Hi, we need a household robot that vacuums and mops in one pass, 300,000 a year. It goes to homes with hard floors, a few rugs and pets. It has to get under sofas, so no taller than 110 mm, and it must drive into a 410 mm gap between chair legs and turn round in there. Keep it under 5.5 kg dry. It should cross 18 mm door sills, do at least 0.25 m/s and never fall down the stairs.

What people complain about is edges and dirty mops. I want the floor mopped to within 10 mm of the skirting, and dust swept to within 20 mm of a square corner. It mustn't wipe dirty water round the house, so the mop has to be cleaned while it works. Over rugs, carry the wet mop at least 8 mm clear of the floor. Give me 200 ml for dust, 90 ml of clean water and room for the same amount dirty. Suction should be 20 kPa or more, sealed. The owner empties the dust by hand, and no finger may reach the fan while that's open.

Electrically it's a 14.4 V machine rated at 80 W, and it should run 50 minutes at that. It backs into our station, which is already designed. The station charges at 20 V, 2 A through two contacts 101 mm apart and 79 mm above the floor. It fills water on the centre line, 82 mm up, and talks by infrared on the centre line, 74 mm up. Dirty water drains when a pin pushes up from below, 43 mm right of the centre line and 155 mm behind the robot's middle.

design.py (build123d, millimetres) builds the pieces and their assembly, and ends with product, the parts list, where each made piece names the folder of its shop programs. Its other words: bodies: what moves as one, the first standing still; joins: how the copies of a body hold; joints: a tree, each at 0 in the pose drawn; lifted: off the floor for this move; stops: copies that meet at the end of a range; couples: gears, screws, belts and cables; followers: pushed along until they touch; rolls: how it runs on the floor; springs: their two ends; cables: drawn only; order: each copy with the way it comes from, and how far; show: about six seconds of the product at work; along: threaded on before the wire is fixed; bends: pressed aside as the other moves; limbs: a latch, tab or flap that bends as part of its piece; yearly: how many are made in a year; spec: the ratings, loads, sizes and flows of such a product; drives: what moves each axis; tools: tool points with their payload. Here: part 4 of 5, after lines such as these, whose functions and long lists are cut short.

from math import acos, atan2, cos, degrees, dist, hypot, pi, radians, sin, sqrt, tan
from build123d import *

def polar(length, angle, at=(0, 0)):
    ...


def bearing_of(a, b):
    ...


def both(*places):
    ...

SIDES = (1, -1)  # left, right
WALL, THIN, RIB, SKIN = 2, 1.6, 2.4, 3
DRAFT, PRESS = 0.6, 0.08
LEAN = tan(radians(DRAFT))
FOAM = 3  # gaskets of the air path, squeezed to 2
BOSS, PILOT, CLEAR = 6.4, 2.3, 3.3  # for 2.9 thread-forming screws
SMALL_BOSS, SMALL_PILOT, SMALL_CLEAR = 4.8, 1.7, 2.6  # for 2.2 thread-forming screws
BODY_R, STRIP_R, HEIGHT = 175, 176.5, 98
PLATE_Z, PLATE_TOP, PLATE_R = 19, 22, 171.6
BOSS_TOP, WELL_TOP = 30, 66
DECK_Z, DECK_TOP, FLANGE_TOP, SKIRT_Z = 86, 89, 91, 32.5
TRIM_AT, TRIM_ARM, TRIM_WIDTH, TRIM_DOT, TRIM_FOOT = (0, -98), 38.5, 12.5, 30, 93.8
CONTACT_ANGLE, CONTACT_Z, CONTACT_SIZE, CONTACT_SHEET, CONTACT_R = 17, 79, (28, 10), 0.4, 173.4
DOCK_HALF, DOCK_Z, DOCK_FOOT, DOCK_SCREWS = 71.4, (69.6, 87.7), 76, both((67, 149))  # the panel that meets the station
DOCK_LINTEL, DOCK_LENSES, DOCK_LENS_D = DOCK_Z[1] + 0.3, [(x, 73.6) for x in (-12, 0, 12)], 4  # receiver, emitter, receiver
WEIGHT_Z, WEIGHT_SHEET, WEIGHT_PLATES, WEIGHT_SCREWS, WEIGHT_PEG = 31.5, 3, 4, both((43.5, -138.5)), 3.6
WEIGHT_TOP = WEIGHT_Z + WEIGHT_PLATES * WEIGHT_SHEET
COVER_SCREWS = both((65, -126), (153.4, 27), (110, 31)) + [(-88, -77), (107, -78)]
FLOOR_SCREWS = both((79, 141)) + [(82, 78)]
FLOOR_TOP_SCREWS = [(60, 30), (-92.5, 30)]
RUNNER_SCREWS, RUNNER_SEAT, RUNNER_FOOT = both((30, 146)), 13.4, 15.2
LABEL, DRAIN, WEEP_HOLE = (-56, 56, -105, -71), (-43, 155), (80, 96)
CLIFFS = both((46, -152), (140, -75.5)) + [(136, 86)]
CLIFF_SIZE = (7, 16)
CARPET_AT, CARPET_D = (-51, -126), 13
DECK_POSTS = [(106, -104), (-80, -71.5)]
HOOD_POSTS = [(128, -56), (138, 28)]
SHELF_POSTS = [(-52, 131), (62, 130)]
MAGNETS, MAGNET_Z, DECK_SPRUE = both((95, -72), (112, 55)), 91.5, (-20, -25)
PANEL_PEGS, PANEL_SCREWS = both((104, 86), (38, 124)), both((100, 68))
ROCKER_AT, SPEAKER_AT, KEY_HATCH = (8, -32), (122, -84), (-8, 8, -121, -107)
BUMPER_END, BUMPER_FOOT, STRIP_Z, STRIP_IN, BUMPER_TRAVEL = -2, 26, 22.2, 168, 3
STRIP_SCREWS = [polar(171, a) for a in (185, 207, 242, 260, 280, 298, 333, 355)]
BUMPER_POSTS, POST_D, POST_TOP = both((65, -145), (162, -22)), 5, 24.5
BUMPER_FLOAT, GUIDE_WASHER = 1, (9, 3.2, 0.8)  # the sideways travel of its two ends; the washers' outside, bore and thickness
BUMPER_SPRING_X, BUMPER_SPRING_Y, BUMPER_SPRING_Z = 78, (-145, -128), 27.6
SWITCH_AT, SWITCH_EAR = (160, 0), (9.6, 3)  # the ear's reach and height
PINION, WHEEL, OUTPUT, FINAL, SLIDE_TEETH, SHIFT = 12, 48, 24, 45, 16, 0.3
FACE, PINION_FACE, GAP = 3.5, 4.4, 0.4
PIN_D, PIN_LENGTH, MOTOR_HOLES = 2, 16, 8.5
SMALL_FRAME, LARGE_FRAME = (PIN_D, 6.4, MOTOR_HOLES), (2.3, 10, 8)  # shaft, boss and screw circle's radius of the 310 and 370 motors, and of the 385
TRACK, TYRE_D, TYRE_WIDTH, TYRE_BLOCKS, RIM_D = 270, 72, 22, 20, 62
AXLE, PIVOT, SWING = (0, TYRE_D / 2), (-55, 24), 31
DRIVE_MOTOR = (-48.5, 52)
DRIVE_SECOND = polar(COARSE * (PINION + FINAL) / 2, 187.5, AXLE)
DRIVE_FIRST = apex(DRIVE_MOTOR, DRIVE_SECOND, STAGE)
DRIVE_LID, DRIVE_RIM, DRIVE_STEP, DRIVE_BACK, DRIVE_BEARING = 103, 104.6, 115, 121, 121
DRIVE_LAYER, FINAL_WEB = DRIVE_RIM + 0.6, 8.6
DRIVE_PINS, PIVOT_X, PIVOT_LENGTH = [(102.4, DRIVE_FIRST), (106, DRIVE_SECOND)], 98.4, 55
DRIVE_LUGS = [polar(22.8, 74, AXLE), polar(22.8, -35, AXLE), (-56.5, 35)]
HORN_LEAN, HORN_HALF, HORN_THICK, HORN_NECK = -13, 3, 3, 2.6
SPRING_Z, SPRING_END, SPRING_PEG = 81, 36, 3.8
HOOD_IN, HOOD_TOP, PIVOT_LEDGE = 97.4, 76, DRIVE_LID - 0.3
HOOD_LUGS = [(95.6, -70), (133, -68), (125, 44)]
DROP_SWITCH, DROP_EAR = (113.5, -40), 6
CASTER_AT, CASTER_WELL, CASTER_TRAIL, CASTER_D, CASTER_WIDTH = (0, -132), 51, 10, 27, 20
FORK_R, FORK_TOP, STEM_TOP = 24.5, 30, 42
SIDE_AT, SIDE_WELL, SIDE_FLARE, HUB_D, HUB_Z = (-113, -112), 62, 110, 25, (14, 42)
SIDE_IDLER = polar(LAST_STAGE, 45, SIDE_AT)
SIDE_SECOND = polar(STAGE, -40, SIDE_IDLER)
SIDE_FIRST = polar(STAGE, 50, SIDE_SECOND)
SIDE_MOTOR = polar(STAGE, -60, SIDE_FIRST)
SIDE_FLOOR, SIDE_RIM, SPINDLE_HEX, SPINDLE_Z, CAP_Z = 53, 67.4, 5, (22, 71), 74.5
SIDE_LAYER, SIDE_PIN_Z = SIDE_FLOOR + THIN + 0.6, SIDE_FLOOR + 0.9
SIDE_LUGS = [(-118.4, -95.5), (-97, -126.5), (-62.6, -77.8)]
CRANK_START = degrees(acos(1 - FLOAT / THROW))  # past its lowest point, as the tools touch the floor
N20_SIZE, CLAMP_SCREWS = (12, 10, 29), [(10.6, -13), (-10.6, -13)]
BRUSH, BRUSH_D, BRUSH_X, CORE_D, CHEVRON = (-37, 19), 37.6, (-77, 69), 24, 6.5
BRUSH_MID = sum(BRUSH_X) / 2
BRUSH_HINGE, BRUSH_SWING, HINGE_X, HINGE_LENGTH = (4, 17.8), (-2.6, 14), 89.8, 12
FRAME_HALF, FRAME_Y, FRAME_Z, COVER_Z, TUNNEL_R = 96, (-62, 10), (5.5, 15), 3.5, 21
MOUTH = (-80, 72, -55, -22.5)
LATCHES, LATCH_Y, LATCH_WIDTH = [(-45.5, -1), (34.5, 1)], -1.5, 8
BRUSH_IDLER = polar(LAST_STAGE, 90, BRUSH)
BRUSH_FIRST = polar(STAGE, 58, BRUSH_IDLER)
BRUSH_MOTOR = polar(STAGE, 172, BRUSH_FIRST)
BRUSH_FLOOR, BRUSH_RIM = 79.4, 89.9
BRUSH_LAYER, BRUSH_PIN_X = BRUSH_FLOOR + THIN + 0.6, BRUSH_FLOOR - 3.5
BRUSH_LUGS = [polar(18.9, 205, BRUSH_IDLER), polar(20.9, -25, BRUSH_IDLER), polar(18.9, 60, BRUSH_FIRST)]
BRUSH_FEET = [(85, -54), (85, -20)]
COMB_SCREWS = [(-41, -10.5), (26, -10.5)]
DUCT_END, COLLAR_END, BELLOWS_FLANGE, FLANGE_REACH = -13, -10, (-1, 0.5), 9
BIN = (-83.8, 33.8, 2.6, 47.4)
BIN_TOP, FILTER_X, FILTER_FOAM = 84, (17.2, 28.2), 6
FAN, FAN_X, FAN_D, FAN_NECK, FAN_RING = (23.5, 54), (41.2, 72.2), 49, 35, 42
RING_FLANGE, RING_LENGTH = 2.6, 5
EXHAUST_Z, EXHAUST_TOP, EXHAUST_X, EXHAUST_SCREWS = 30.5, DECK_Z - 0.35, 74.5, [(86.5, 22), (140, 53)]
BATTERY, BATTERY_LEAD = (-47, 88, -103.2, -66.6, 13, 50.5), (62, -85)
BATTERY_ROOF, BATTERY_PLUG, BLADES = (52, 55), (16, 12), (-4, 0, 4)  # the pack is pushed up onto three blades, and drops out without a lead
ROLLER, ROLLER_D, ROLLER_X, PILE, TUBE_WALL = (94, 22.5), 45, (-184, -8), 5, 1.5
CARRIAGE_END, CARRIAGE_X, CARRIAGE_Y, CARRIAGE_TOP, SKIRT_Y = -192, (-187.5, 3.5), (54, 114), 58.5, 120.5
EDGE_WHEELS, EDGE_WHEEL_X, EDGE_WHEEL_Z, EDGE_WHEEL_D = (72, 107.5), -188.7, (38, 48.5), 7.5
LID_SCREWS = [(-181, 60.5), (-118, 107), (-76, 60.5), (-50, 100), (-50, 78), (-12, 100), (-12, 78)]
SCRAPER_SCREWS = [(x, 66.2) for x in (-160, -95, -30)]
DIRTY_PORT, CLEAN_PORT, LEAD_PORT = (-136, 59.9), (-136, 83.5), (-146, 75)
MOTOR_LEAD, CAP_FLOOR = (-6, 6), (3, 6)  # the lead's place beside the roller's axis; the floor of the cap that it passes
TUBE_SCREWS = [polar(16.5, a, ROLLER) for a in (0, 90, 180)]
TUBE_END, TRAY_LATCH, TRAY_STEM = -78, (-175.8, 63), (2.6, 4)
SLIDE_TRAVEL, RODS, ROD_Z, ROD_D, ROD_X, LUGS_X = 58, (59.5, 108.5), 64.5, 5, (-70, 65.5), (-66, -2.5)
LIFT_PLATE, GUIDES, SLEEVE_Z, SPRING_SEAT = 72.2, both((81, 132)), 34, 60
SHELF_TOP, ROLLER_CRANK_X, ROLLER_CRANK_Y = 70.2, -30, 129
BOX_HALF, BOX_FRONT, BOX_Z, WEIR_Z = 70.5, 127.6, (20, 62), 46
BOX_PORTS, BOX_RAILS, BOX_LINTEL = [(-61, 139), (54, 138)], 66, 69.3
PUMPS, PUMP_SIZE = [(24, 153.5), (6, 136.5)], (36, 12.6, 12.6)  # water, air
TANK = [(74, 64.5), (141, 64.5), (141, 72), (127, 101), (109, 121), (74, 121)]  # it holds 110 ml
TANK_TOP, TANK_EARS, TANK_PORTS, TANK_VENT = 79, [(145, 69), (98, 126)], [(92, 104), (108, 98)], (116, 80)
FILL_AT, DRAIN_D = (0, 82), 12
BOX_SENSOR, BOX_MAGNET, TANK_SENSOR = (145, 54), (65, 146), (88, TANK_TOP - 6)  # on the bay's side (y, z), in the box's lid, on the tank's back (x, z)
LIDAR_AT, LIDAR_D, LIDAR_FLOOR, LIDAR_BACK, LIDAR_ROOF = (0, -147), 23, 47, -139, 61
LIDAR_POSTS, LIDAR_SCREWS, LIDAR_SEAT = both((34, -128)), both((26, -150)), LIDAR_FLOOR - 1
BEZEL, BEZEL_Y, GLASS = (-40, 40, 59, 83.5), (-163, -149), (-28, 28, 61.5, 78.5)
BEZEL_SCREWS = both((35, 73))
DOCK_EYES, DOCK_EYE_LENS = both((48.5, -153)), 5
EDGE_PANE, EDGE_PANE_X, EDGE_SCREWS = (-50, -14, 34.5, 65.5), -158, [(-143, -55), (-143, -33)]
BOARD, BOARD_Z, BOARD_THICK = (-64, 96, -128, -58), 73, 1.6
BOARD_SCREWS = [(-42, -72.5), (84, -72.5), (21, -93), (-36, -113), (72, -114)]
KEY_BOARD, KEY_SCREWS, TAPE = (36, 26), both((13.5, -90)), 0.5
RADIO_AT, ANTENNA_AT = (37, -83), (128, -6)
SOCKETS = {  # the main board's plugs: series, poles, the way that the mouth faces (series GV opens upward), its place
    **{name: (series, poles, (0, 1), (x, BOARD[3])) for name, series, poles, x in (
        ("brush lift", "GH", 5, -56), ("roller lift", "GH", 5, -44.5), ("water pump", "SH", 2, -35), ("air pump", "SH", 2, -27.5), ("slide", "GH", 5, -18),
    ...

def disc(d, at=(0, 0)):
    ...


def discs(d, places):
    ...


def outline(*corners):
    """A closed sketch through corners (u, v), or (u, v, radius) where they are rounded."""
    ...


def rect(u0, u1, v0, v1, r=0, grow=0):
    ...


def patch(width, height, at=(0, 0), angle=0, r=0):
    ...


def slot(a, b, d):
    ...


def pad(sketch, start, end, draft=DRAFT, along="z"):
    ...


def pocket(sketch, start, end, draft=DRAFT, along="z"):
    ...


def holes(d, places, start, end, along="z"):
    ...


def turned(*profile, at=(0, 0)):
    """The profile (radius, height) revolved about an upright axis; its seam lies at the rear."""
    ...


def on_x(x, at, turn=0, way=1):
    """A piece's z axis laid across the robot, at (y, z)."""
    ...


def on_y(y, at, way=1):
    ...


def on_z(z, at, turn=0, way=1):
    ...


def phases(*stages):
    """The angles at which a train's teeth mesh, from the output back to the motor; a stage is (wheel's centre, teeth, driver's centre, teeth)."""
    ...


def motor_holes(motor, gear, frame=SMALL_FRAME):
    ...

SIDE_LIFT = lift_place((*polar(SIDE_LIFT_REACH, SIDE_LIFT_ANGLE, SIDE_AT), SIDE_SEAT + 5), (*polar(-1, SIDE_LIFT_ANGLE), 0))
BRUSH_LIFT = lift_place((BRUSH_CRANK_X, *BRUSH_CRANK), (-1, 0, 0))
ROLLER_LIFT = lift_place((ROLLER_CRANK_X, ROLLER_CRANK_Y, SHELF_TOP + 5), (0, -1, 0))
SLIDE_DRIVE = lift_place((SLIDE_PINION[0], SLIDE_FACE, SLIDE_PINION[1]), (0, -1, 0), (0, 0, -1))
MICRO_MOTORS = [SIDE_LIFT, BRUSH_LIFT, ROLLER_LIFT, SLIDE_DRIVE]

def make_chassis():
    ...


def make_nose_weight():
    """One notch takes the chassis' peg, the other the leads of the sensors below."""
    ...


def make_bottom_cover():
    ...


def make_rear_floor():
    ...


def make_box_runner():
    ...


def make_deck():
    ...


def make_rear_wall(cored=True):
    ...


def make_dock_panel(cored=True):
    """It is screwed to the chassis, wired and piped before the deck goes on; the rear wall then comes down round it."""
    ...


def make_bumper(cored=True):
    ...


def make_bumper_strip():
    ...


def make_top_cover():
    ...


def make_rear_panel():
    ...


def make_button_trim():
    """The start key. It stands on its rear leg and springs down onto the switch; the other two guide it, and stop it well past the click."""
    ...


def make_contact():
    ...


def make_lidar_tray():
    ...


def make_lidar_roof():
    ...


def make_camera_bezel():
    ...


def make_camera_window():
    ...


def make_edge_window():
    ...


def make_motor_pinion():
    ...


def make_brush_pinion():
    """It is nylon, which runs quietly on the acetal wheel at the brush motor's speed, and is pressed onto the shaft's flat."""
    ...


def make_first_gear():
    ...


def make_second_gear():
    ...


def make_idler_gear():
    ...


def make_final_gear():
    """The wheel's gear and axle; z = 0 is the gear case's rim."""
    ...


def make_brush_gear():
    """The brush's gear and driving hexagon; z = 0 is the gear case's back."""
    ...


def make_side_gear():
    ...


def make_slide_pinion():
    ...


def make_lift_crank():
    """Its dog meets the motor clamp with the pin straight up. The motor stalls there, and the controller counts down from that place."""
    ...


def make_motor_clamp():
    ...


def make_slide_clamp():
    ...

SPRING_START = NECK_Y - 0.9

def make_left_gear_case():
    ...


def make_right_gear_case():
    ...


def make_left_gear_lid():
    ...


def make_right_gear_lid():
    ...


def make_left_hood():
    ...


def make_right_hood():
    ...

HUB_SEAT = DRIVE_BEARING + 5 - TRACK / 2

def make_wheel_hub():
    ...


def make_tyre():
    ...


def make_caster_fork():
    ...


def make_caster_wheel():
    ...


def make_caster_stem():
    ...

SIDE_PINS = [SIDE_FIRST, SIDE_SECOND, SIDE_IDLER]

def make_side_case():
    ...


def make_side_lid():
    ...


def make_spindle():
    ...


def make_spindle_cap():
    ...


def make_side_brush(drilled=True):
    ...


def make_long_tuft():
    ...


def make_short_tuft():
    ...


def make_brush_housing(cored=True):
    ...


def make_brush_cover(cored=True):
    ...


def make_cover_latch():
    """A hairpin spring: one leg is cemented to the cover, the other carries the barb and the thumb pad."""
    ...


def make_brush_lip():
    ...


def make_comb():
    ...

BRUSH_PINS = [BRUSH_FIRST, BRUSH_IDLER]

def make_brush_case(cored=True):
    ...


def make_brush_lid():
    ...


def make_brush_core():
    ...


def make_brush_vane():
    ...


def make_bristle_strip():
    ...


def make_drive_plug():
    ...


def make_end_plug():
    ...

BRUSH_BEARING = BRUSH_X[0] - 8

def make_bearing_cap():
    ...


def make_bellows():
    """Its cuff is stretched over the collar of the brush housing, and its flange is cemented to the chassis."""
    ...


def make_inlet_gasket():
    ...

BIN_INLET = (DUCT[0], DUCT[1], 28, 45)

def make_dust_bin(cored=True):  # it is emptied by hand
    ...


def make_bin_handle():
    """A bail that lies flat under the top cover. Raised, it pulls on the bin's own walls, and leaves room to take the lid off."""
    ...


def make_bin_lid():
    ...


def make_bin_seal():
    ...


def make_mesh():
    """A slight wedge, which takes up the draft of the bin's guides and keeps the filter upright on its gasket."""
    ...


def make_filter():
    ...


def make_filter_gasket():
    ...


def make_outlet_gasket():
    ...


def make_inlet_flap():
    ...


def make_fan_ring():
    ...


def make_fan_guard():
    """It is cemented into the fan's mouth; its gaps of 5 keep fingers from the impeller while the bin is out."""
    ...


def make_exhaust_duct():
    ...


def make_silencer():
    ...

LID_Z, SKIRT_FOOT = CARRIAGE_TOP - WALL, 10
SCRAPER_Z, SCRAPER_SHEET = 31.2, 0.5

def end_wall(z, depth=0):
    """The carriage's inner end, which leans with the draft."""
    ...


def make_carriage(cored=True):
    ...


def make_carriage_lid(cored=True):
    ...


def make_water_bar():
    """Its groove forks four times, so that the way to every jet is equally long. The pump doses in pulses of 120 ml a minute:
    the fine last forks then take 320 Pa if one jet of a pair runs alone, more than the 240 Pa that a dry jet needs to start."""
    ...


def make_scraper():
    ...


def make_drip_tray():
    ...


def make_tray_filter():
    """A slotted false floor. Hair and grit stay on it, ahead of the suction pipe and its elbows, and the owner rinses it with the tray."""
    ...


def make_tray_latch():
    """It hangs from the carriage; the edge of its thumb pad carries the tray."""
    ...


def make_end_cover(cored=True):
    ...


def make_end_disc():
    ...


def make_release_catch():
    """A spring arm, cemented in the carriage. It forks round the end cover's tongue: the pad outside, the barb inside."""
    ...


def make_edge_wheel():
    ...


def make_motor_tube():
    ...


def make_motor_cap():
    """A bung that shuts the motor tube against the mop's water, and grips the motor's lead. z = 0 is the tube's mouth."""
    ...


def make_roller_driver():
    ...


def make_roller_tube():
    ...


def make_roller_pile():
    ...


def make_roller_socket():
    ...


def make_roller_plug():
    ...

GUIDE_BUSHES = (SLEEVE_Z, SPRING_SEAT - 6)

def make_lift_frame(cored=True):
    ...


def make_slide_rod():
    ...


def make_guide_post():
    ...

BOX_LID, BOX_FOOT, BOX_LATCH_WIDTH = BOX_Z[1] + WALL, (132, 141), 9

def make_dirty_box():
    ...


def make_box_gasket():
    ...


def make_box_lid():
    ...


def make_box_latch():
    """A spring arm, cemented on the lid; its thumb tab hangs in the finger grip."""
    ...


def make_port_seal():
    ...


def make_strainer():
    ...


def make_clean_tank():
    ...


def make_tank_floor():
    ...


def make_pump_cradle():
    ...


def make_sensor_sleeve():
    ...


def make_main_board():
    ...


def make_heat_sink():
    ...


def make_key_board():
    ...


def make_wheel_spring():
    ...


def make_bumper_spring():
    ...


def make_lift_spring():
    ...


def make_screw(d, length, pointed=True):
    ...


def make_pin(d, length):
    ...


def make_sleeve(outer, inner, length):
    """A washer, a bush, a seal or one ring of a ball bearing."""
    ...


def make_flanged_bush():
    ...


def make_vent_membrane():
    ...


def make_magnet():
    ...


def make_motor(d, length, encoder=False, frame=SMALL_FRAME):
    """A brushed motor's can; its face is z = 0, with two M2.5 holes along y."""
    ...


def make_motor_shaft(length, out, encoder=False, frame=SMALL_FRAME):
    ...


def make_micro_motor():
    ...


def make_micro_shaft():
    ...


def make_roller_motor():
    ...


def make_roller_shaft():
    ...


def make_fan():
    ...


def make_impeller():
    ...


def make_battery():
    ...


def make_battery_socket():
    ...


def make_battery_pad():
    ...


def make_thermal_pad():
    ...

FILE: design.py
def make_lidar():
    low = LIDAR_FLOOR - WALL
    with BuildPart() as part:
        pad(rect(-22, 22, LIDAR_AT[1] - 14, LIDAR_AT[1] + 9, 4), low - 6, low, 0)
        pad(slot(*LIDAR_SCREWS, 6) - discs(SMALL_CLEAR, LIDAR_SCREWS), low - 5.6, low - 4)
        pad(disc(LIDAR_D + 4, LIDAR_AT), low, LIDAR_FLOOR + 1.5, 0)
        holes(6.1, [LIDAR_AT], low - 4, LIDAR_FLOOR + 1.5)
    return part.part


def make_lidar_head():
    with BuildPart() as part:
        pad(disc(LIDAR_D), 0, 9.8, 0)
        fillet(part.edges().group_by(Axis.Z)[-1], 1.5)
        pad(disc(6), 0, -7.6, 0)
        holes(6, [(-4, 4.5), (4, 4.5)], -12, -8.5, "y")
    return part.part


def make_camera():
    foot, (front, back) = LIDAR_ROOF + WALL, BEZEL_Y
    with BuildPart() as part:
        pad(rect(-31, 31, foot, 80, 1), front + 3.6, back + 4, 0, "y")
        pad(rect(-38, 38, 69, 77, 1) - discs(SMALL_CLEAR, BEZEL_SCREWS), back - 2, back - 0.4, along="y")
        pad(rect(-39, 39, back + 3, -123.5, 3) - discs(CLEAR, LIDAR_POSTS), foot, foot + THIN)
        pad(discs(8, [(x, 70) for x in (-18, 0, 18)]), front + 3.6, front + 1.8, along="y")
    return part.part


def make_dock_eye():
    with BuildPart() as part:
        pad(patch(11, 8, r=2), 0, 15, 0)
        pad(disc(DOCK_EYE_LENS), 0, -WALL - 4, 0)  # its lens hangs under the lidar's roof, and looks out through the bumper's slot
        fillet(part.edges().group_by(Axis.Z)[0], 2)
    return part.part


def make_dock_link():
    """Two receivers steer the robot as it backs into its station; the emitter between them talks to the station."""
    z = DOCK_LENSES[0][1]
    with BuildPart() as part:
        pad(rect(-16, 16, z - 3, z + 3, 1), 165.5, 170.2, 0, "y")
        pad(discs(DOCK_LENS_D, DOCK_LENSES), 170.2, 173.6, 0, "y")
    return part.part


def make_level_sensor(length, width):
    """It senses water through the plastic wall that it is stuck on."""
    with BuildPart() as part:
        pad(patch(length, width, r=1), 0, 3)
    return part.part


def make_antenna():
    with BuildPart() as part:
        pad(patch(10, 30, r=1), 0, 0.4)
    return part.part


def make_edge_sensor():
    face, back = EDGE_PANE_X + 1.2, -152.6
    with BuildPart() as part:
        pad(rect(*EDGE_PANE, 2, grow=1), face, back, 0, "x")
        pad(rect(-58, -29, EDGE_PANE[3], HOOD_TOP + THIN), back - WALL, back, along="x")
        pad(rect(back - 1, -139, -58, -29) - discs(SMALL_CLEAR, EDGE_SCREWS), HOOD_TOP, HOOD_TOP + THIN)
        pocket([patch(10, 16, (y, 48), r=2) for y in (-39, -22)], face, face + 2, along="x")
    return part.part


def make_cliff_sensor():
    """It snaps into the chassis plate with a hook at each end."""
    (width, length), under = CLIFF_SIZE, PLATE_Z - PLATE_TOP - 0.05
    end = length / 2
    hook = [(end - 2, 3), (end - 0.1, 3), (end - 0.1, under), (end + 0.5, under), (end + 0.5, under - 0.3), (end - 0.3, -5.4), (end - 0.9, -5.4), (end - 0.9, 2), (end - 2, 2)]
    with BuildPart() as part:
        pad(patch(width - 0.2, length - 3, r=0.5), 0, -5.4, 0)
        pad(patch(width + 1.2, length - 3, r=0.5), 0, 3)
        pad([outline(*[(side * y, z) for y, z in hook]) for side in SIDES], -2.4, 2.4, 0, "x")
        pocket([patch(5, 5, (0, y)) for y in (-3.1, 3.1)], -5.4, -4.8)
    return part.part


def make_carpet_sensor():
    with BuildPart() as part:
        pad(disc(CARPET_D), 0, 13, 0)
    return part.part


def make_bumper_switch():
    with BuildPart() as part:
        pad(rect(-5, 5, -5.5, 6.8) - rect(-3, 3, -6, -1.8), 0, 8, 0)  # the beam crosses the gap 1 inside its mouth
        pad(disc(2), 0, -WALL)
        reach, height = SWITCH_EAR
        pad(slot((0, 5), (0, reach), 5.4) - disc(SMALL_CLEAR, (0, reach)), height, height + THIN)
    return part.part


def make_drop_switch():
    with BuildPart() as part:
        pad(patch(6.5, 12.8), 0, 5.8, 0)
        pad(slot((0, 0), (DROP_EAR, 0), 5.4) - disc(SMALL_CLEAR, (DROP_EAR, 0)), 0, THIN)
        pad(disc(2, (-1, 0)), 0, -WALL)
    return part.part


def make_drop_lever():
    """The switch's leaf; the arm's horn presses it aside near the end of the wheel's drop."""
    root, tip = (-3.25, -6.2), (DRIVE_RIM + HORN_THICK - 1.2 - DROP_SWITCH[0], 4)
    with BuildPart() as part:
        pad(outline(root, (root[0], root[1] + 1.5), (root[0] - 0.45, root[1] + 1.5), (tip[0] + 0.2, tip[1]), tip, (root[0] - 0.2, root[1])), -0.55, 0.55, 0)
    return part.part


def make_speaker():
    with BuildPart() as part:
        pad(disc(28), 0, -3)
        pad(disc(16), -3, -5.5)
        pocket(disc(25), 0, -1)
    return part.part


def make_rocker():
    with BuildPart() as part:
        pad(patch(21, 15), 0, 2)
        pad(patch(19, 12.7), 0, -11, 0)
        pad(patch(7.8, 4.8), -11, -17.1, 0)
        pad(outline((-8.3, 2), (8.3, 2), (8.3, 5), (-8.3, 3)), -5, 5, 0, "y")
    return part.part


PUMP_NIPPLE = -2.9


def make_pump(inline):
    length, width, height = PUMP_SIZE
    with BuildPart() as part:
        pad(patch(width, height, r=3), -length / 2, length / 2, 0)
        pad(disc(3.4, (0, PUMP_NIPPLE)), -length / 2 - 5 * inline, length / 2 + 5, 0)
        holes(2, [(0, PUMP_NIPPLE)], -length / 2 - 5, length / 2 + 5)
    return part.part


ELBOW_RISE, ELBOW_REACH = 3.5, 10


def make_elbow():
    with BuildPart() as part:
        pad(disc(6.4), 0, 6.4, 0)
        pad(disc(3.9), 0, -4, 0)
        pad(disc(3.4, (0, ELBOW_RISE)), 0, ELBOW_REACH, 0, "x")
        pad(disc(4.2, (0, ELBOW_RISE)), ELBOW_REACH - 3, ELBOW_REACH, 8, "x")
        holes(2.4, [(0, 0)], -4, ELBOW_RISE + 1.4)
        holes(2.4, [(0, ELBOW_RISE)], 0, ELBOW_REACH, "x")
    return part.part


def make_drain_valve():
    """Its spring keeps it shut until the station's pin lifts the poppet."""
    with BuildPart() as part:
        add(turned((0, 0.2), (1.5, 0.2), (1.5, 2), (4.5, 2), (4.5, 0), (DRAIN_D / 2, 0), (DRAIN_D / 2, RIB), (7.5, RIB), (7.5, RIB + 1), (5, RIB + 1), (5, 12), (0, 12)))
        pocket([patch(5, 3, polar(4.5, a), a) for a in range(0, 360, 90)], RIB + 1, 9, 0)
    return part.part


def make_fill_valve():
    with BuildPart() as part:
        pad(disc(6.9), 0, -11, 0)
        pad(disc(9), -3.2, -4.2)
        pad(disc(3.8, (0, -8)), 0, ELBOW_REACH, 0, "x")
        pad(disc(4.4, (0, -8)), ELBOW_REACH - 3, ELBOW_REACH, 5, "x")
        holes(4, [(0, 0)], 0, -9.6)
        holes(2.8, [(0, -8)], 0, ELBOW_REACH, "x")
    return part.part


# ---------------------------------------------------------------- assembly

DRIVE_PHASE = phases((AXLE, FINAL, DRIVE_SECOND, PINION), (DRIVE_SECOND, WHEEL, DRIVE_FIRST, PINION), (DRIVE_FIRST, WHEEL, DRIVE_MOTOR, PINION))
SIDE_PHASE = phases((SIDE_AT, OUTPUT, SIDE_IDLER, WHEEL), (SIDE_IDLER, WHEEL, SIDE_SECOND, PINION), (SIDE_SECOND, WHEEL, SIDE_FIRST, PINION),
    (SIDE_FIRST, WHEEL, SIDE_MOTOR, PINION))
BRUSH_PHASE = phases((BRUSH, OUTPUT, BRUSH_IDLER, WHEEL), (BRUSH_IDLER, WHEEL, BRUSH_FIRST, PINION), (BRUSH_FIRST, WHEEL, BRUSH_MOTOR, PINION))
STEP = FACE + GAP
HORN_X, CASTER_AXLE = DRIVE_RIM + HORN_THICK / 2, (CASTER_AT[1] - CASTER_TRAIL, CASTER_D / 2)
FLAP = Pos(sum(BIN_INLET[:2]) / 2, BIN[2] + WALL - (39 - PLATE_TOP) * LEAN, 39) * Rot(DRAFT - 90, 0, 0)
CRANKS = [place * Rot(0, 0, CRANK_START) for place in MICRO_MOTORS[:3]]
BOX_SENSOR_PLACE = Pos(BOX_HALF + 4.2 - (BOX_SENSOR[1] - PLATE_TOP) * LEAN, *BOX_SENSOR) * Rot(0, 90 - DRAFT, 0)
TANK_SENSOR_PLACE = Pos(TANK_SENSOR[0], TANK[-1][1] - (TANK_SENSOR[1] - BOSS_TOP - WALL) * LEAN, TANK_SENSOR[1]) * Rot(DRAFT - 90, 0, 0)
BRUSH_TURN, PUMP_Z = 20, (SHELF_TOP + DECK_Z) / 2
ELBOWS = [(CARRIAGE_TOP, DIRTY_PORT, 75), (CARRIAGE_TOP, CLEAN_PORT, 75), (SHELF_TOP + 2, BOX_PORTS[0], 165), (SHELF_TOP + 2, BOX_PORTS[1], 180),
    (TANK_TOP, TANK_PORTS[0], 85), (TANK_TOP, TANK_PORTS[1], 100)]

if __name__ == "__main__":
    here = Location()
    screw, small_screw, wall_screw, long_screw = make_screw(2.9, 9.5), make_screw(2.2, 6.5), make_screw(2.9, 13), make_screw(2.9, 25)
    weight, weight_screw = make_nose_weight(), make_screw(2.9, 19)
    motor_screw, spindle_screw, gearmotor_screw = make_screw(2.5, 4, False), make_screw(2.5, 6, False), make_screw(3, 5, False)
    gear_pin, pinion, first_gear, idler = make_pin(PIN_D, PIN_LENGTH), make_motor_pinion(), make_first_gear(), make_idler_gear()
    large_inner, large_outer, small_inner, small_outer = make_sleeve(10.6, 8, 5), make_sleeve(16, 10.8, 5), make_sleeve(6.9, 5, 5), make_sleeve(11, 7.1, 5)
    drive_motor, drive_shaft = make_motor(24.4, 30.8, True), make_motor_shaft(30.8, 10, True)
    second_gear, final_gear, hub, tyre = make_second_gear(), make_final_gear(), make_wheel_hub(), make_tyre()
    micro_motor, micro_shaft, clamp, crank = make_micro_motor(), make_micro_shaft(), make_motor_clamp(), make_lift_crank()
    vane, bristles, cover_latch = make_brush_vane(), make_bristle_strip(), make_cover_latch()
    guide_bush, slide_bush, membrane, drop_lever = make_sleeve(ROD_D + 2, ROD_D + 0.14, 6), make_flanged_bush(), make_vent_membrane(), make_drop_lever()
    slide_rod, guide_post, edge_wheel = make_slide_rod(), make_guide_post(), make_edge_wheel()
    wheel_spring, bumper_spring = make_wheel_spring(), make_bumper_spring()
    cliff, drop_switch, bumper_switch, dock_eye, contact = make_cliff_sensor(), make_drop_switch(), make_bumper_switch(), make_dock_eye(), make_contact()
    elbow, port_seal, cradle, fan_ring = make_elbow(), make_port_seal(), make_pump_cradle(), make_fan_ring()
    magnet, washer = make_magnet(), make_sleeve(*GUIDE_WASHER)
    pivot_pin, hinge_pin = make_pin(4, PIVOT_LENGTH), make_pin(4, HINGE_LENGTH)
    assembly = Compound(children=[
        here * make_chassis(),  # Chassis-1
        here * make_bottom_cover(),  # Bottom cover-1
        here * make_rear_floor(),  # Rear floor-1
        here * make_box_runner(),  # Box runner-1
        here * make_deck(),  # Deck-1
        here * make_rear_wall(),  # Rear wall-1
        here * make_top_cover(),  # Top cover-1
        here * make_rear_panel(),  # Rear panel-1
        here * make_button_trim(),  # Button trim-1
        *[on_z(PLATE_Z - WALL, at, way=-1) * screw for at in COVER_SCREWS],  # Cover screw
        *[on_z(PLATE_Z - WALL, at, way=-1) * screw for at in FLOOR_SCREWS],  # Floor screw
        *[on_z(PLATE_TOP, at) * screw for at in FLOOR_TOP_SCREWS],  # Inner floor screw
        *[on_z(RUNNER_SEAT, at, way=-1) * small_screw for at in RUNNER_SCREWS],  # Runner screw
        *[on_z(DECK_TOP, at) * screw for at in DECK_POSTS + both(HOOD_POSTS[0])],  # Deck screw
        *[on_z(FLANGE_TOP, at) * wall_screw for at in SHELF_POSTS + both(HOOD_POSTS[1])],  # Wall screw
        *[on_z(FLANGE_TOP, at) * small_screw for at in PANEL_SCREWS],  # Panel screw
        *[on_z(MAGNET_Z - 3, at) * magnet for at in MAGNETS],  # Deck magnet
        *[on_z(MAGNET_Z, at) * magnet for at in MAGNETS],  # Lid magnet
        *[Plane((*polar(CONTACT_R, a), CONTACT_Z), x_dir=(*polar(1, a + 90), 0), z_dir=(*polar(1, a), 0)).location * contact for a in (90 - CONTACT_ANGLE, 90 + CONTACT_ANGLE)],  # Charging contact
        here * make_dock_panel(),  # Dock panel-1
        *[on_z(DOCK_FOOT + WALL, at) * small_screw for at in DOCK_SCREWS],  # Dock panel screw
        *[Pos(0, 0, WEIGHT_Z + (k + (s < 0)) * WEIGHT_SHEET) * Rot(0, 90 - 90 * s, 0) * weight for s in SIDES for k in range(WEIGHT_PLATES)],  # Nose weight
        *[on_z(WEIGHT_TOP, at) * weight_screw for at in WEIGHT_SCREWS],  # Weight screw
        # bumper
        here * make_bumper(),  # Bumper-1
        here * make_bumper_strip(),  # Bumper strip-1
        *[on_z(STRIP_Z + 1.9, at, way=-1) * small_screw for at in STRIP_SCREWS],  # Strip screw
        *[on_z(POST_TOP, at) * washer for at in BUMPER_POSTS],  # Guide washer
        *[on_z(POST_TOP + GUIDE_WASHER[2], at) * small_screw for at in BUMPER_POSTS],  # Guide screw
        *[on_y(BUMPER_SPRING_Y[0], (side * BUMPER_SPRING_X, BUMPER_SPRING_Z)) * bumper_spring for side in SIDES],  # Bumper spring
        *[on_z(PLATE_TOP, at) * bumper_switch for at in both(SWITCH_AT)],  # Bumper switch
        *[on_z(PLATE_TOP + SWITCH_EAR[1] + THIN, (x, y + SWITCH_EAR[0])) * small_screw for x, y in both(SWITCH_AT)],  # Switch screw
        # drive wheels, left then right
        here * make_left_gear_case(),  # Left gear case-1
        here * make_right_gear_case(),  # Right gear case-1
        here * make_left_gear_lid(),  # Left gear lid-1
        here * make_right_gear_lid(),  # Right gear lid-1
        here * make_left_hood(),  # Left wheel hood-1
        here * make_right_hood(),  # Right wheel hood-1
        *[on_x(s * DRIVE_STEP, DRIVE_MOTOR, bearing_of(DRIVE_MOTOR, DRIVE_FIRST), -s) * drive_motor for s in SIDES],  # Wheel motor
        *[on_x(s * DRIVE_STEP, DRIVE_MOTOR, DRIVE_PHASE[3] + 180, -s) * drive_shaft for s in SIDES],  # Wheel motor rotor
        *[on_x(s * (DRIVE_STEP - THIN), at, 0, -s) * motor_screw for s in SIDES for at in motor_holes(DRIVE_MOTOR, DRIVE_FIRST)],  # Motor screw
        *[on_x(s * (DRIVE_LAYER - 0.2), DRIVE_MOTOR, DRIVE_PHASE[3], s) * pinion for s in SIDES],  # Motor pinion
        *[on_x(s * DRIVE_LAYER, DRIVE_FIRST, DRIVE_PHASE[2], s) * first_gear for s in SIDES],  # First gear
        *[on_x(s * (DRIVE_LAYER + STEP), DRIVE_SECOND, DRIVE_PHASE[1], s) * second_gear for s in SIDES],  # Second gear
        *[on_x(s * DRIVE_RIM, AXLE, 0, s) * final_gear for s in SIDES],  # Axle gear
        *[on_x(s * x, at, 0, s) * gear_pin for s in SIDES for x, at in DRIVE_PINS],  # Gear pin
        *[on_x(s * DRIVE_BEARING, AXLE, 0, s) * large_inner for s in SIDES],  # Axle bearing inner ring
        *[on_x(s * DRIVE_BEARING, AXLE, 0, s) * large_outer for s in SIDES],  # Axle bearing outer ring
        *[on_x(s * DRIVE_LID, at, 0, -s) * small_screw for s in SIDES for at in DRIVE_LUGS],  # Gear lid screw
        *[on_x(s * TRACK / 2, AXLE, 0, s) * hub for s in SIDES],  # Wheel hub
        *[on_x(s * TRACK / 2, AXLE, 0, s) * tyre for s in SIDES],  # Tyre
        *[on_x(s * (TRACK / 2 + HUB_SEAT + 10.2), AXLE, 0, s) * screw for s in SIDES],  # Hub screw
        *[on_x(s * PIVOT_X, PIVOT, 0, s) * pivot_pin for s in SIDES],  # Pivot pin
        *[on_z(PLATE_Z, (s * x, y), way=-1) * screw for s in SIDES for x, y in HOOD_LUGS],  # Hood screw
        *[on_y(SPRING_START, (s * HORN_X, SPRING_Z)) * wheel_spring for s in SIDES],  # Wheel spring
        *[on_z(HOOD_TOP, at, 90 - 90 * s) * drop_switch for at, s in zip(both(DROP_SWITCH), SIDES)],  # Wheel drop switch
        *[on_z(HOOD_TOP + 0.8, at, 90 - 90 * s, s) * drop_lever for at, s in zip(both(DROP_SWITCH), SIDES)],  # Wheel drop lever
        *[on_z(HOOD_TOP + THIN, at) * small_screw for at in both((DROP_SWITCH[0] + DROP_EAR, DROP_SWITCH[1]))],  # Switch screw
        # caster
        on_z(0, CASTER_AT) * make_caster_fork(),  # Caster fork-1
        on_z(STEM_TOP + 0.2 - 14, CASTER_AT) * make_caster_stem(),  # Caster stem-1
        on_x(0, CASTER_AXLE) * make_caster_wheel(),  # Caster wheel-1
        on_x(-14, CASTER_AXLE) * make_pin(3, 28),  # Caster axle-1
        # side brush
        here * make_side_case(),  # Side gear case-1
        here * make_side_lid(),  # Side gear lid-1
        on_z(SIDE_FLOOR, SIDE_MOTOR, bearing_of(SIDE_MOTOR, SIDE_FIRST)) * make_motor(24.4, 19),  # Side brush motor-1
        on_z(SIDE_FLOOR, SIDE_MOTOR, SIDE_PHASE[4]) * make_motor_shaft(19, 6),  # Side brush motor rotor-1
        *[on_z(SIDE_FLOOR + THIN, at) * motor_screw for at in motor_holes(SIDE_MOTOR, SIDE_FIRST)],  # Motor screw
        on_z(SIDE_LAYER - 0.2, SIDE_MOTOR, SIDE_PHASE[4]) * pinion,  # Motor pinion-3
        on_z(SIDE_LAYER, SIDE_FIRST, SIDE_PHASE[3]) * first_gear,  # First gear-3
        on_z(SIDE_LAYER + STEP, SIDE_SECOND, SIDE_PHASE[2]) * first_gear,  # First gear-4
        on_z(SIDE_LAYER + 2 * STEP, SIDE_IDLER, SIDE_PHASE[1]) * idler,  # Idler gear-1
        *[on_z(SIDE_PIN_Z, at) * gear_pin for at in SIDE_PINS],  # Gear pin
        on_z(0, SIDE_AT) * make_side_gear(),  # Spindle gear-1
        on_z(SIDE_FLOOR + THIN, SIDE_AT) * make_sleeve(9.8, 5.8, 2),  # Felt seal-1
        on_z(SPINDLE_Z[0], SIDE_AT) * make_spindle(),  # Spindle-1
        on_z(0, SIDE_AT) * make_spindle_cap(),  # Spindle cap-1
        *[on_z(z, SIDE_AT, way=way) * spindle_screw for z, way in ((SPINDLE_Z[1] + 1.5, 1), (SPINDLE_Z[0] - 2, -1))],  # Spindle screw
        *[on_z(SIDE_RIM + THIN, at) * long_screw for at in SIDE_LUGS],  # Side case screw
        on_z(0, SIDE_AT) * make_side_brush(),  # Side brush-1
        on_z(0, SIDE_AT) * make_long_tuft(),  # Long tuft-1
        on_z(0, SIDE_AT) * make_short_tuft(),  # Short tuft-1
        # main brush
        here * make_brush_housing(),  # Brush housing-1
        here * make_brush_cover(),  # Brush cover-1
        *[Plane((x, LATCH_Y, 0), x_dir=(way, 0, 0), z_dir=(0, -way, 0)).location * cover_latch for x, way in LATCHES],  # Cover latch
        Pos(0, MOUTH[3] + 0.2, COVER_Z) * make_brush_lip(),  # Brush lip-1
        here * make_comb(),  # Comb-1
        *[on_z(FRAME_Z[1] - WALL - THIN, at, way=-1) * small_screw for at in COMB_SCREWS],  # Comb screw
        *[on_x(s * HINGE_X, BRUSH_HINGE, 0, s) * hinge_pin for s in SIDES],  # Hinge pin
        here * make_brush_case(),  # Brush gear case-1
        here * make_brush_lid(),  # Brush gear lid-1
        on_x(BRUSH_FLOOR, BRUSH_MOTOR, bearing_of(BRUSH_MOTOR, BRUSH_FIRST)) * make_motor(27.7, 38, frame=LARGE_FRAME),  # Brush motor-1
        on_x(BRUSH_FLOOR, BRUSH_MOTOR, BRUSH_PHASE[3]) * make_motor_shaft(38, 6, frame=LARGE_FRAME),  # Brush motor rotor-1
        *[on_x(BRUSH_FLOOR + THIN, at) * motor_screw for at in motor_holes(BRUSH_MOTOR, BRUSH_FIRST, LARGE_FRAME)],  # Motor screw
        on_x(BRUSH_LAYER - 0.2, BRUSH_MOTOR, BRUSH_PHASE[3]) * make_brush_pinion(),  # Brush pinion-1
        on_x(BRUSH_LAYER, BRUSH_FIRST, BRUSH_PHASE[2]) * first_gear,  # First gear-5
        on_x(BRUSH_LAYER + STEP, BRUSH_IDLER, BRUSH_PHASE[1]) * idler,  # Idler gear-2
        *[on_x(BRUSH_PIN_X, at) * gear_pin for at in BRUSH_PINS],  # Gear pin
        on_x(BRUSH_FLOOR, BRUSH) * make_brush_gear(),  # Brush gear-1
        on_x(BRUSH_FLOOR, BRUSH) * large_inner,  # Axle bearing inner ring-3
        on_x(BRUSH_FLOOR, BRUSH) * large_outer,  # Axle bearing outer ring-3
        *[on_x(BRUSH_RIM + THIN, at) * small_screw for at in BRUSH_LUGS],  # Gear lid screw
        *[on_z(FRAME_Z[1] - WALL, at, way=-1) * small_screw for at in BRUSH_FEET],  # Case foot screw
        on_x(BRUSH_MID, BRUSH, BRUSH_TURN, -1) * make_brush_core(),  # Brush core-1
        *[on_x(BRUSH_MID, BRUSH, BRUSH_TURN + a, -1) * vane for a in (0, 180)],  # Brush vane
        *[on_x(BRUSH_MID, BRUSH, BRUSH_TURN + a, -1) * bristles for a in (90, 270)],  # Bristle strip
        on_x(BRUSH_X[1], BRUSH) * make_drive_plug(),  # Drive plug-1
        on_x(BRUSH_X[0], BRUSH, 0, -1) * make_end_plug(),  # End plug-1

        on_x(BRUSH_BEARING, BRUSH) * small_inner,  # End bearing inner ring-1
        on_x(BRUSH_BEARING, BRUSH) * small_outer,  # End bearing outer ring-1
        here * make_bearing_cap(),  # Bearing cap-1
        here * make_bellows(),  # Bellows-1
        on_y(BELLOWS_FLANGE[1] + FOAM, (0, 0), -1) * make_inlet_gasket(),  # Inlet gasket-1
        # lifts of side brush, main brush and roller, then the slide
        *[place * micro_motor for place in MICRO_MOTORS],  # Micro gearmotor
        *[place * micro_shaft for place in CRANKS + [SLIDE_DRIVE]],  # Micro gearmotor shaft
        *[place * clamp for place in MICRO_MOTORS[:3]],  # Motor clamp
        SLIDE_DRIVE * make_slide_clamp(),  # Slide clamp-1
        *[place * Pos(u, WALL - N20_SIZE[1] / 2, v) * Rot(-90, 0, 0) * small_screw for place in MICRO_MOTORS for u, v in CLAMP_SCREWS],  # Clamp screw
        *[place * crank for place in CRANKS],  # Lift crank
        SLIDE_DRIVE * make_slide_pinion(),  # Slide pinion-1
        here * make_lift_frame(),  # Lift frame-1
        *[on_z(PLATE_TOP, at) * guide_post for at in GUIDES],  # Guide post
        *[on_z(z, at) * guide_bush for z in GUIDE_BUSHES for at in GUIDES],  # Guide bush
        on_z(SPRING_SEAT, GUIDES[1]) * make_lift_spring(),  # Lift spring-1
        *[on_x(ROD_X[0], (y, ROD_Z)) * slide_rod for y in RODS],  # Slide rod
        # roller carriage
        here * make_carriage(),  # Carriage-1
        here * make_carriage_lid(),  # Carriage lid-1
        *[on_x(x + 3 - 3 * way, (y, ROD_Z), 0, way) * slide_bush for x, way in zip(LUGS_X, SIDES) for y in RODS],  # Slide bush
        *[on_z(LID_Z, at) * small_screw for at in LID_SCREWS],  # Carriage screw
        here * make_water_bar(),  # Water bar-1
        here * make_scraper(),  # Scraper-1
        *[on_z(SCRAPER_Z, at, way=-1) * small_screw for at in SCRAPER_SCREWS],  # Scraper screw
        here * make_drip_tray(),  # Drip tray-1
        here * make_tray_filter(),  # Tray filter-1
        here * make_tray_latch(),  # Tray latch-1
        here * make_motor_tube(),  # Motor tube-1
        on_x(ROLLER_X[1] + 4, ROLLER, 0, -1) * make_motor_cap(),  # Motor cap-1
        *[on_x(end_wall(at[1] - 2.1), at) * small_screw for at in TUBE_SCREWS],  # Tube screw
        on_x(TUBE_END + WALL, ROLLER, 0, -1) * make_roller_motor(),  # Roller gearmotor-1
        on_x(TUBE_END + WALL, ROLLER, 0, -1) * make_roller_shaft(),  # Roller gearmotor shaft-1
        *[on_x(TUBE_END, polar(MOTOR_HOLES, a, ROLLER), 0, -1) * gearmotor_screw for a in (0, 180)],  # Gearmotor screw
        on_x(TUBE_END, ROLLER, 0, -1) * make_sleeve(8, 4, 2.5),  # Shaft seal-1
        on_x(TUBE_END - 3.5, ROLLER, 0, -1) * make_roller_driver(),  # Roller driver-1
        on_x(ROLLER_X[0], ROLLER) * make_roller_tube(),  # Roller tube-1
        on_x(ROLLER_X[0], ROLLER) * make_roller_pile(),  # Roller pile-1
        on_x(TUBE_END - 14.9, ROLLER) * make_roller_socket(),  # Roller socket-1
        on_x(ROLLER_X[0], ROLLER) * make_roller_plug(),  # Roller plug-1
        on_x(ROLLER_X[0] - 5.5, ROLLER) * small_inner,  # Roller bearing inner ring-1
        on_x(ROLLER_X[0] - 5.5, ROLLER) * small_outer,  # Roller bearing outer ring-1
        here * make_end_cover(),  # End cover-1
        on_x(CARRIAGE_END, ROLLER) * make_end_disc(),  # End disc-1
        here * make_release_catch(),  # Release catch-1
        *[on_z(EDGE_WHEEL_Z[0], (EDGE_WHEEL_X, y)) * edge_wheel for y in EDGE_WHEELS],  # Edge wheel
        *[on_z((sum(EDGE_WHEEL_Z) - PIN_LENGTH) / 2, (EDGE_WHEEL_X, y)) * gear_pin for y in EDGE_WHEELS],  # Edge wheel pin
        # air
        here * make_dust_bin(),  # Dust bin-1
        here * make_bin_lid(),  # Bin lid-1
        here * make_bin_handle(),  # Bin handle-1
        on_z(BIN_TOP, (0, 0)) * make_bin_seal(),  # Bin seal-1
        here * make_mesh(),  # Mesh-1
        here * make_filter(),  # Filter-1
        on_x(FILTER_X[1], (0, 0)) * make_filter_gasket(),  # Filter gasket-1
        FLAP * make_inlet_flap(),  # Inlet flap-1
        on_x(FAN_X[0], FAN) * make_fan(),  # Fan-1
        on_x(FAN_X[0], FAN) * make_impeller(),  # Fan impeller-1
        on_x(FAN_X[0] - 6, FAN) * make_fan_guard(),  # Fan guard-1
        *[on_x(x, FAN, 90 - 90 * way, way) * fan_ring for x, way in zip(FAN_X, (-1, 1))],  # Fan ring
        on_x(FAN_X[0] - RING_LENGTH, FAN, 0, -1) * make_outlet_gasket(),  # Outlet gasket-1
        here * make_exhaust_duct(),  # Exhaust duct-1
        *[on_z(EXHAUST_Z + WALL, at) * screw for at in EXHAUST_SCREWS],  # Duct screw
        on_z(EXHAUST_Z + WALL, (106, 53)) * make_silencer(),  # Silencer-1
        # water
        here * make_dirty_box(),  # Dirty water box-1
        on_z(BOX_Z[1], (0, 0)) * make_box_gasket(),  # Box gasket-1
        here * make_box_lid(),  # Box lid-1
        here * make_strainer(),  # Strainer-1
        on_z(BOX_Z[0], DRAIN) * make_drain_valve(),  # Drain valve-1
        on_z(BOX_LID - 0.5, BOX_MAGNET) * magnet,  # Box magnet-1
        BOX_SENSOR_PLACE * make_level_sensor(28, 10),  # Box sensor-1
        TANK_SENSOR_PLACE * make_level_sensor(12, 12),  # Tank sensor-1
        on_x(0, (0, 0)) * make_box_latch(),  # Box latch-1
        *[on_z(BOX_LID, at) * port_seal for at in BOX_PORTS],  # Port seal
        *[on_z(z, at) * membrane for z, at in ((BOX_Z[1], BOX_PORTS[1]), (TANK_TOP - RIB, TANK_VENT))],  # Vent membrane
        here * make_clean_tank(),  # Clean water tank-1
        here * make_tank_floor(),  # Tank floor-1
        *[on_z(BOSS_TOP + WALL, at) * screw for at in TANK_EARS],  # Tank screw
        on_x(PUMPS[0][0], (PUMPS[0][1], PUMP_Z)) * make_pump(True),  # Water pump-1
        on_x(PUMPS[1][0], (PUMPS[1][1], PUMP_Z)) * make_pump(False),  # Air pump-1
        *[on_x(x, (y, PUMP_Z)) * cradle for x, y in PUMPS],  # Pump cradle
        *[on_z(*place) * elbow for place in ELBOWS],  # Hose elbow
        on_y(BODY_R - 0.6, FILL_AT) * make_fill_valve(),  # Fill valve-1
        # supply, boards and sensors
        here * make_battery(),  # Battery-1
        here * make_battery_socket(),  # Battery socket-1
        on_z(BATTERY[5], (10, sum(BATTERY[2:4]) / 2)) * make_battery_pad(),  # Battery pad-1
        on_z(BOARD_Z, (0, 0)) * make_main_board(),  # Main board-1
        *[on_z(BOARD_Z + BOARD_THICK, at) * screw for at in BOARD_SCREWS],  # Board screw
        here * make_thermal_pad(),  # Thermal pad-1
        here * make_heat_sink(),  # Heat sink-1
        on_z(DECK_TOP, (0, 0)) * make_key_board(),  # Key board-1
        *[on_z(DECK_TOP + BOARD_THICK, at) * small_screw for at in KEY_SCREWS],  # Key board screw
        on_z(DECK_TOP, ROCKER_AT) * make_rocker(),  # Power switch-1
        on_z(DECK_Z, SPEAKER_AT) * make_speaker(),  # Speaker-1
        here * make_lidar_tray(),  # Lidar tray-1
        here * make_lidar_roof(),  # Lidar roof-1
        here * make_lidar(),  # Lidar-1
        on_z(LIDAR_FLOOR + 1.7, LIDAR_AT) * make_lidar_head(),  # Lidar head-1
        *[on_z(LIDAR_FLOOR - WALL - 5.6, at, way=-1) * small_screw for at in LIDAR_SCREWS],  # Lidar screw
        here * make_camera(),  # Camera-1
        here * make_camera_bezel(),  # Camera bezel-1
        here * make_camera_window(),  # Camera window-1
        *[on_y(BEZEL_Y[1] - 0.4, at) * small_screw for at in BEZEL_SCREWS],  # Bezel screw
        *[on_z(LIDAR_ROOF + WALL + THIN, at) * long_screw for at in LIDAR_POSTS],  # Camera screw
        *[on_z(LIDAR_ROOF + WALL, at) * dock_eye for at in DOCK_EYES],  # Dock receiver
        here * make_dock_link(),  # Dock link-1
        on_z(HOOD_TOP, ANTENNA_AT) * make_antenna(),  # Antenna-1
        here * make_edge_sensor(),  # Edge sensor-1
        here * make_edge_window(),  # Edge window-1
        *[on_z(HOOD_TOP + THIN, at) * small_screw for at in EDGE_SCREWS],  # Edge sensor screw
        *[on_z(PLATE_TOP, at, bearing_of((0, 0), at)) * cliff for at in CLIFFS],  # Cliff sensor
        on_z(PLATE_Z - 6, CARPET_AT) * make_carpet_sensor(),  # Carpet sensor-1
        on_z(PLATE_Z, CARPET_AT) * make_sensor_sleeve(),  # Sensor sleeve-1
    ])


# ---------------------------------------------------------------- product

SHELL, DARK, BLUE, WHITE = "#1c1c1e plastic", "#29292c plastic", "#0a5fe0 plastic", "#e8e6df plastic"
X, Y, Z, BACK_X, BACK_Y, DOWN = (1, 0, 0), (0, 1, 0), (0, 0, 1), (-1, 0, 0), (0, -1, 0), (0, 0, -1)
HANDS = (("left", "Left", 1, 1), ("right", "Right", 2, -1))  # word, name, copy number, side


def made(material, finish, *names, **words):
    return {name: {"folder": name.lower().replace(" ", "_"), "material": material, "finish": finish, **words} for name in names}


def standard(size, *names, **words):
    return {name: {"bought": size, **words} for name in names}


def unit(what, finish, material, *parts, **words):
    """A bought unit; each part is (name, grams)."""
    return {name: {"bought": what, "finish": finish, "material": material, "grams": grams, **(words if k == 0 else {})} for k, (name, grams) in enumerate(parts)}


def tapped(d, pitch, places, start, end):
    return [{"male": False, "d": d, "pitch": pitch, "from": [*at, start], "to": [*at, end]} for at in places]


def copies(name, last, first=1):
    return [f"{name}-{k}" for k in range(first, last + 1)]


def ones(*names):
    return [f"{name}-1" for name in names]


def joined(kind, firsts, second):
    return [[first, second, kind] for first in firsts]


def joint(name, on, at, axis, kind="hinge", moves=None, **words):
    return {"name": name, "type": kind, "on": on, "moves": moves or name, "at": list(at), "axis": list(axis), **words}


def train(*links):
    """Spur gears from the output back to the motor; a link is (joint, copy, teeth toward the output, teeth toward the motor)."""
    return [{"follows": b[0], "drive": a[0], "ratio": -a[3] / b[2], "between": [b[1], a[1]]} for a, b in zip(links, links[1:])]


def put(names, way=None, travel=30, **words):
    return {"put": [names] if isinstance(names, str) else names, **({"from": list(way), "travel": travel} if way else {}), **words}


def group(name, *steps):
    return {"group": name, "steps": list(steps)}


def face_of(place):
    return tuple(place.position), tuple(place.z_axis.direction)


def wheel_module(word, name, n, s):
    out, inner = (s, 0, 0), (-s, 0, 0)
    return [
        group(f"{word} wheel", put(f"Wheel hub-{n}"), put(f"Tyre-{n}", in_place="poured")),  # injected round the hub
        group(f"{word} wheel module", put(f"{name} gear case-1"), put([f"Wheel motor-{n}", f"Wheel motor rotor-{n}"], out),
              put(copies("Motor screw", 2 * n, 2 * n - 1), inner), put(f"Motor pinion-{n}", inner),
              put(copies("Gear pin", 2 * n, 2 * n - 1), inner), put([f"Axle bearing inner ring-{n}", f"Axle bearing outer ring-{n}"], out),
              put(f"Axle gear-{n}", inner, 45), put(f"Second gear-{n}", inner),
              put(f"First gear-{n}", inner), put(f"{name} gear lid-1", inner), put(copies("Gear lid screw", 3 * n, 3 * n - 2), inner), put(f"Pivot pin-{n}", inner, 70),
              put(f"@{word} wheel", out), put(f"Hub screw-{n}", out)),
        put(f"@{word} wheel module", Z, 110), put(f"{name} wheel hood-1", Z, 80), put(copies("Hood screw", 3 * n, 3 * n - 2), DOWN),
        put([f"Wheel drop switch-{n}", f"Wheel drop lever-{n}"], Z), put(f"Switch screw-{n + 2}", Z), put(f"Wheel spring-{n}", Z)]


def micro_drive(n, tool):
    """A micro gearmotor gets its crank or pinion, before it is clamped to its seat."""
    return [group(f"micro drive {n}", put([f"Micro gearmotor-{n}", f"Micro gearmotor shaft-{n}"]), put(tool, face_of(MICRO_MOTORS[n - 1])[1]))]


def clamped(n):
    return [put(f"Motor clamp-{n}", Z), put(copies("Clamp screw", 2 * n, 2 * n - 1), Z)]


MOTOR_THREADS, LARGE_MOTOR_THREADS = (tapped(2.5, 0.45, [(0, screws), (0, -screws)], 0, -3.6) for *_, screws in (SMALL_FRAME, LARGE_FRAME))
STAINLESS = {"material": "stainless steel 304", "finish": "stainless steel"}  # for what the mop's water reaches


def end(at, way, body="chassis"):
    return body, Vector(at), Vector(way).normalized()


def socket(name):
    series, _, way, at = SOCKETS[name]
    if series == "GV":
        return end((*at, BOARD_Z + BOARD_THICK + 4), Z)
    return end((at[0] - way[0], at[1] - way[1], BOARD_Z + BOARD_THICK + {"FH": 1, "SH": 1.5, "GH": 2, "PH": 2.4, "XH": 3, "VH": 4}[series]), way)


def tail(place, body="chassis", rise=0):
    """The lead's end on a micro gearmotor."""
    return end((place * Pos(0, rise, -N20_SIZE[2])).position, -place.z_axis.direction, body)


def barb(n, body="chassis"):
    z, at, angle = ELBOWS[n - 1]
    return end((*polar(ELBOW_REACH, angle, at), z + ELBOW_RISE), polar(1, angle), body)


def nipple(n, side):
    x, y = PUMPS[n - 1]
    return end((x + side * (PUMP_SIZE[0] / 2 + 5), y, PUMP_Z + PUMP_NIPPLE), (side, 0, 0))


def leads(kind, start, finish, out, back, corners, carried=0):
    """A cable, or two wires side by side, that leaves both ends straight, by out and back, and passes its corners in bends of over three diameters' radius.
    The last corners are carried by the far end's body."""
    (d, *colours), (body, a, a_way), (far_body, b, b_way) = kind, start, finish
    path, stations = [a, a + a_way * out, *map(Vector, corners), b + b_way * back, b], [(body, a, a_way)]
    for k, (before, at, after) in enumerate(zip(path, path[1:], path[2:])):
        come, go = (at - before).normalized(), (after - at).normalized()
        reach = max(3.3 * d, 3) * tan(radians(come.get_angle(go)) / 2)
        stations += [(far_body if k >= len(path) - 2 - carried else body, at + way * sign * reach, way) for way, sign in ((come, -1), (go, 1)) if reach > 0.3]
    stations = stations[:1] + [s for last, s in zip(stations, stations[1:]) if min((s[1] - last[1]).length, (s[1] - b).length) > 0.5] + [(far_body, b, -b_way)]
    beside = [a_way.cross(Vector(Y if a_way.Z else Z)) * d / 4 * (len(colours) - 1)]
    for (_, _, last), (_, _, way) in zip(stations, stations[1:]):
        beside.append(beside[-1].rotate(Axis((0, 0, 0), last.cross(way)), last.get_angle(way)) if last.cross(way).length > 1e-6 else beside[-1])
    return [{"d": d / len(colours), "finish": colour,
        "through": [[on, [round(v, 2) for v in at + aside * side], [round(v, 3) for v in way]] for (on, at, way), aside in zip(stations, beside)]}
        for colour, side in zip(colours, SIDES)]


RED, BLACK, GREY, AMBER = "#b3261e plastic", "black rubber", "#77797d plastic", "#d9c9a0 plastic"
HOSE, POWER, MOTOR, PAIR, SIGNAL, FLAT = (4.4, "#dfe6ea plastic"), (3, RED, BLACK), (2, RED, BLACK), (1.4, RED, BLACK), (1.4, GREY, BLACK), (0.6, AMBER, AMBER)
RUNS = {  # kind, from, to
    "dirty hose": (HOSE, barb(3), barb(1, "carriage")),
    "clean hose": (HOSE, nipple(1, -1), barb(2, "carriage")),
    "tank hose": (HOSE, nipple(1, 1), barb(5)),
    "fill hose": (HOSE, end((FILL_AT[0] + ELBOW_REACH, BODY_R - 8.6, FILL_AT[1]), X), barb(6)),
    "air hose": (HOSE, nipple(2, 1), barb(4)),
    "battery": (POWER, socket("battery"), end((*BATTERY_LEAD, BATTERY_ROOF[1] + 1), Z)),
    "switch": (POWER, socket("switch"), end((ROCKER_AT[0] - 2, ROCKER_AT[1] - 2.4, DECK_TOP - 14), BACK_Y)),
    "fan": (POWER, socket("fan"), end((FAN_X[0] + 8, FAN[0] - FAN_D / 2, FAN[1]), BACK_Y)),
    "main brush": (MOTOR, socket("main brush"), end((BRUSH_FLOOR - 38, BRUSH_MOTOR[0] + 6, BRUSH_MOTOR[1]), BACK_X, "brush housing")),
    "roller": ((1.6, RED, BLACK), socket("roller"), end((TUBE_END + WALL + 58, ROLLER[0] + MOTOR_LEAD[0], ROLLER[1] + MOTOR_LEAD[1]), X, "carriage")),
    **{f"{word} wheel": (MOTOR, socket(f"{word} wheel"), end((s * (DRIVE_STEP + 15.5), DRIVE_MOTOR[0], DRIVE_MOTOR[1] + 12.2), Z, f"{word} arm")) for word, _, _, s in HANDS},
    "side lift": (PAIR, socket("side lift"), tail(SIDE_LIFT)), "brush lift": (PAIR, socket("brush lift"), tail(BRUSH_LIFT)),
    "roller lift": (PAIR, socket("roller lift"), tail(ROLLER_LIFT)), "slide": (PAIR, socket("slide"), tail(SLIDE_DRIVE, "lift frame", -3.5)),
    **{f"{word} contact": ((1.4, RED if s > 0 else BLACK), socket("charge"), end((*polar(CONTACT_R, 90 - s * CONTACT_ANGLE), CONTACT_Z), BACK_Y)) for word, _, _, s in HANDS},
    **{name: (PAIR, socket(name), end((x + PUMP_SIZE[0] / 2, y, PUMP_Z + 3.5), X)) for name, (x, y) in zip(("water pump", "air pump"), PUMPS)},
    "side brush": (PAIR, socket("side brush"), end((SIDE_MOTOR[0] + 12.2, SIDE_MOTOR[1], SIDE_FLOOR - 16), X)),
    "camera": (FLAT, socket("camera"), end((SOCKETS["camera"][3][0], BEZEL_Y[1] + 4, 72), Y)),
    "key": (FLAT, socket("key"), end((TRIM_AT[0], TRIM_AT[1] - KEY_BOARD[1] / 2 + 1, DECK_TOP + BOARD_THICK + 1), BACK_Y)),
    "lidar": (SIGNAL, socket("lidar"), end((22, LIDAR_AT[1] + 4, LIDAR_FLOOR - 5), X)),
    "edge": (SIGNAL, socket("edge"), end((-148, -44, HOOD_TOP + THIN), Z)),
    "speaker": (PAIR, socket("speaker"), end((SPEAKER_AT[0], SPEAKER_AT[1] - 8, DECK_Z - 4.4), BACK_Y)),
    "rear dock": (SIGNAL, socket("rear dock"), end((16, 167, DOCK_LENSES[0][1]), X)),
    "box sensor": (SIGNAL, socket("box sensor"), end((BOX_SENSOR_PLACE * Pos(0, 0, 3)).position, X)),
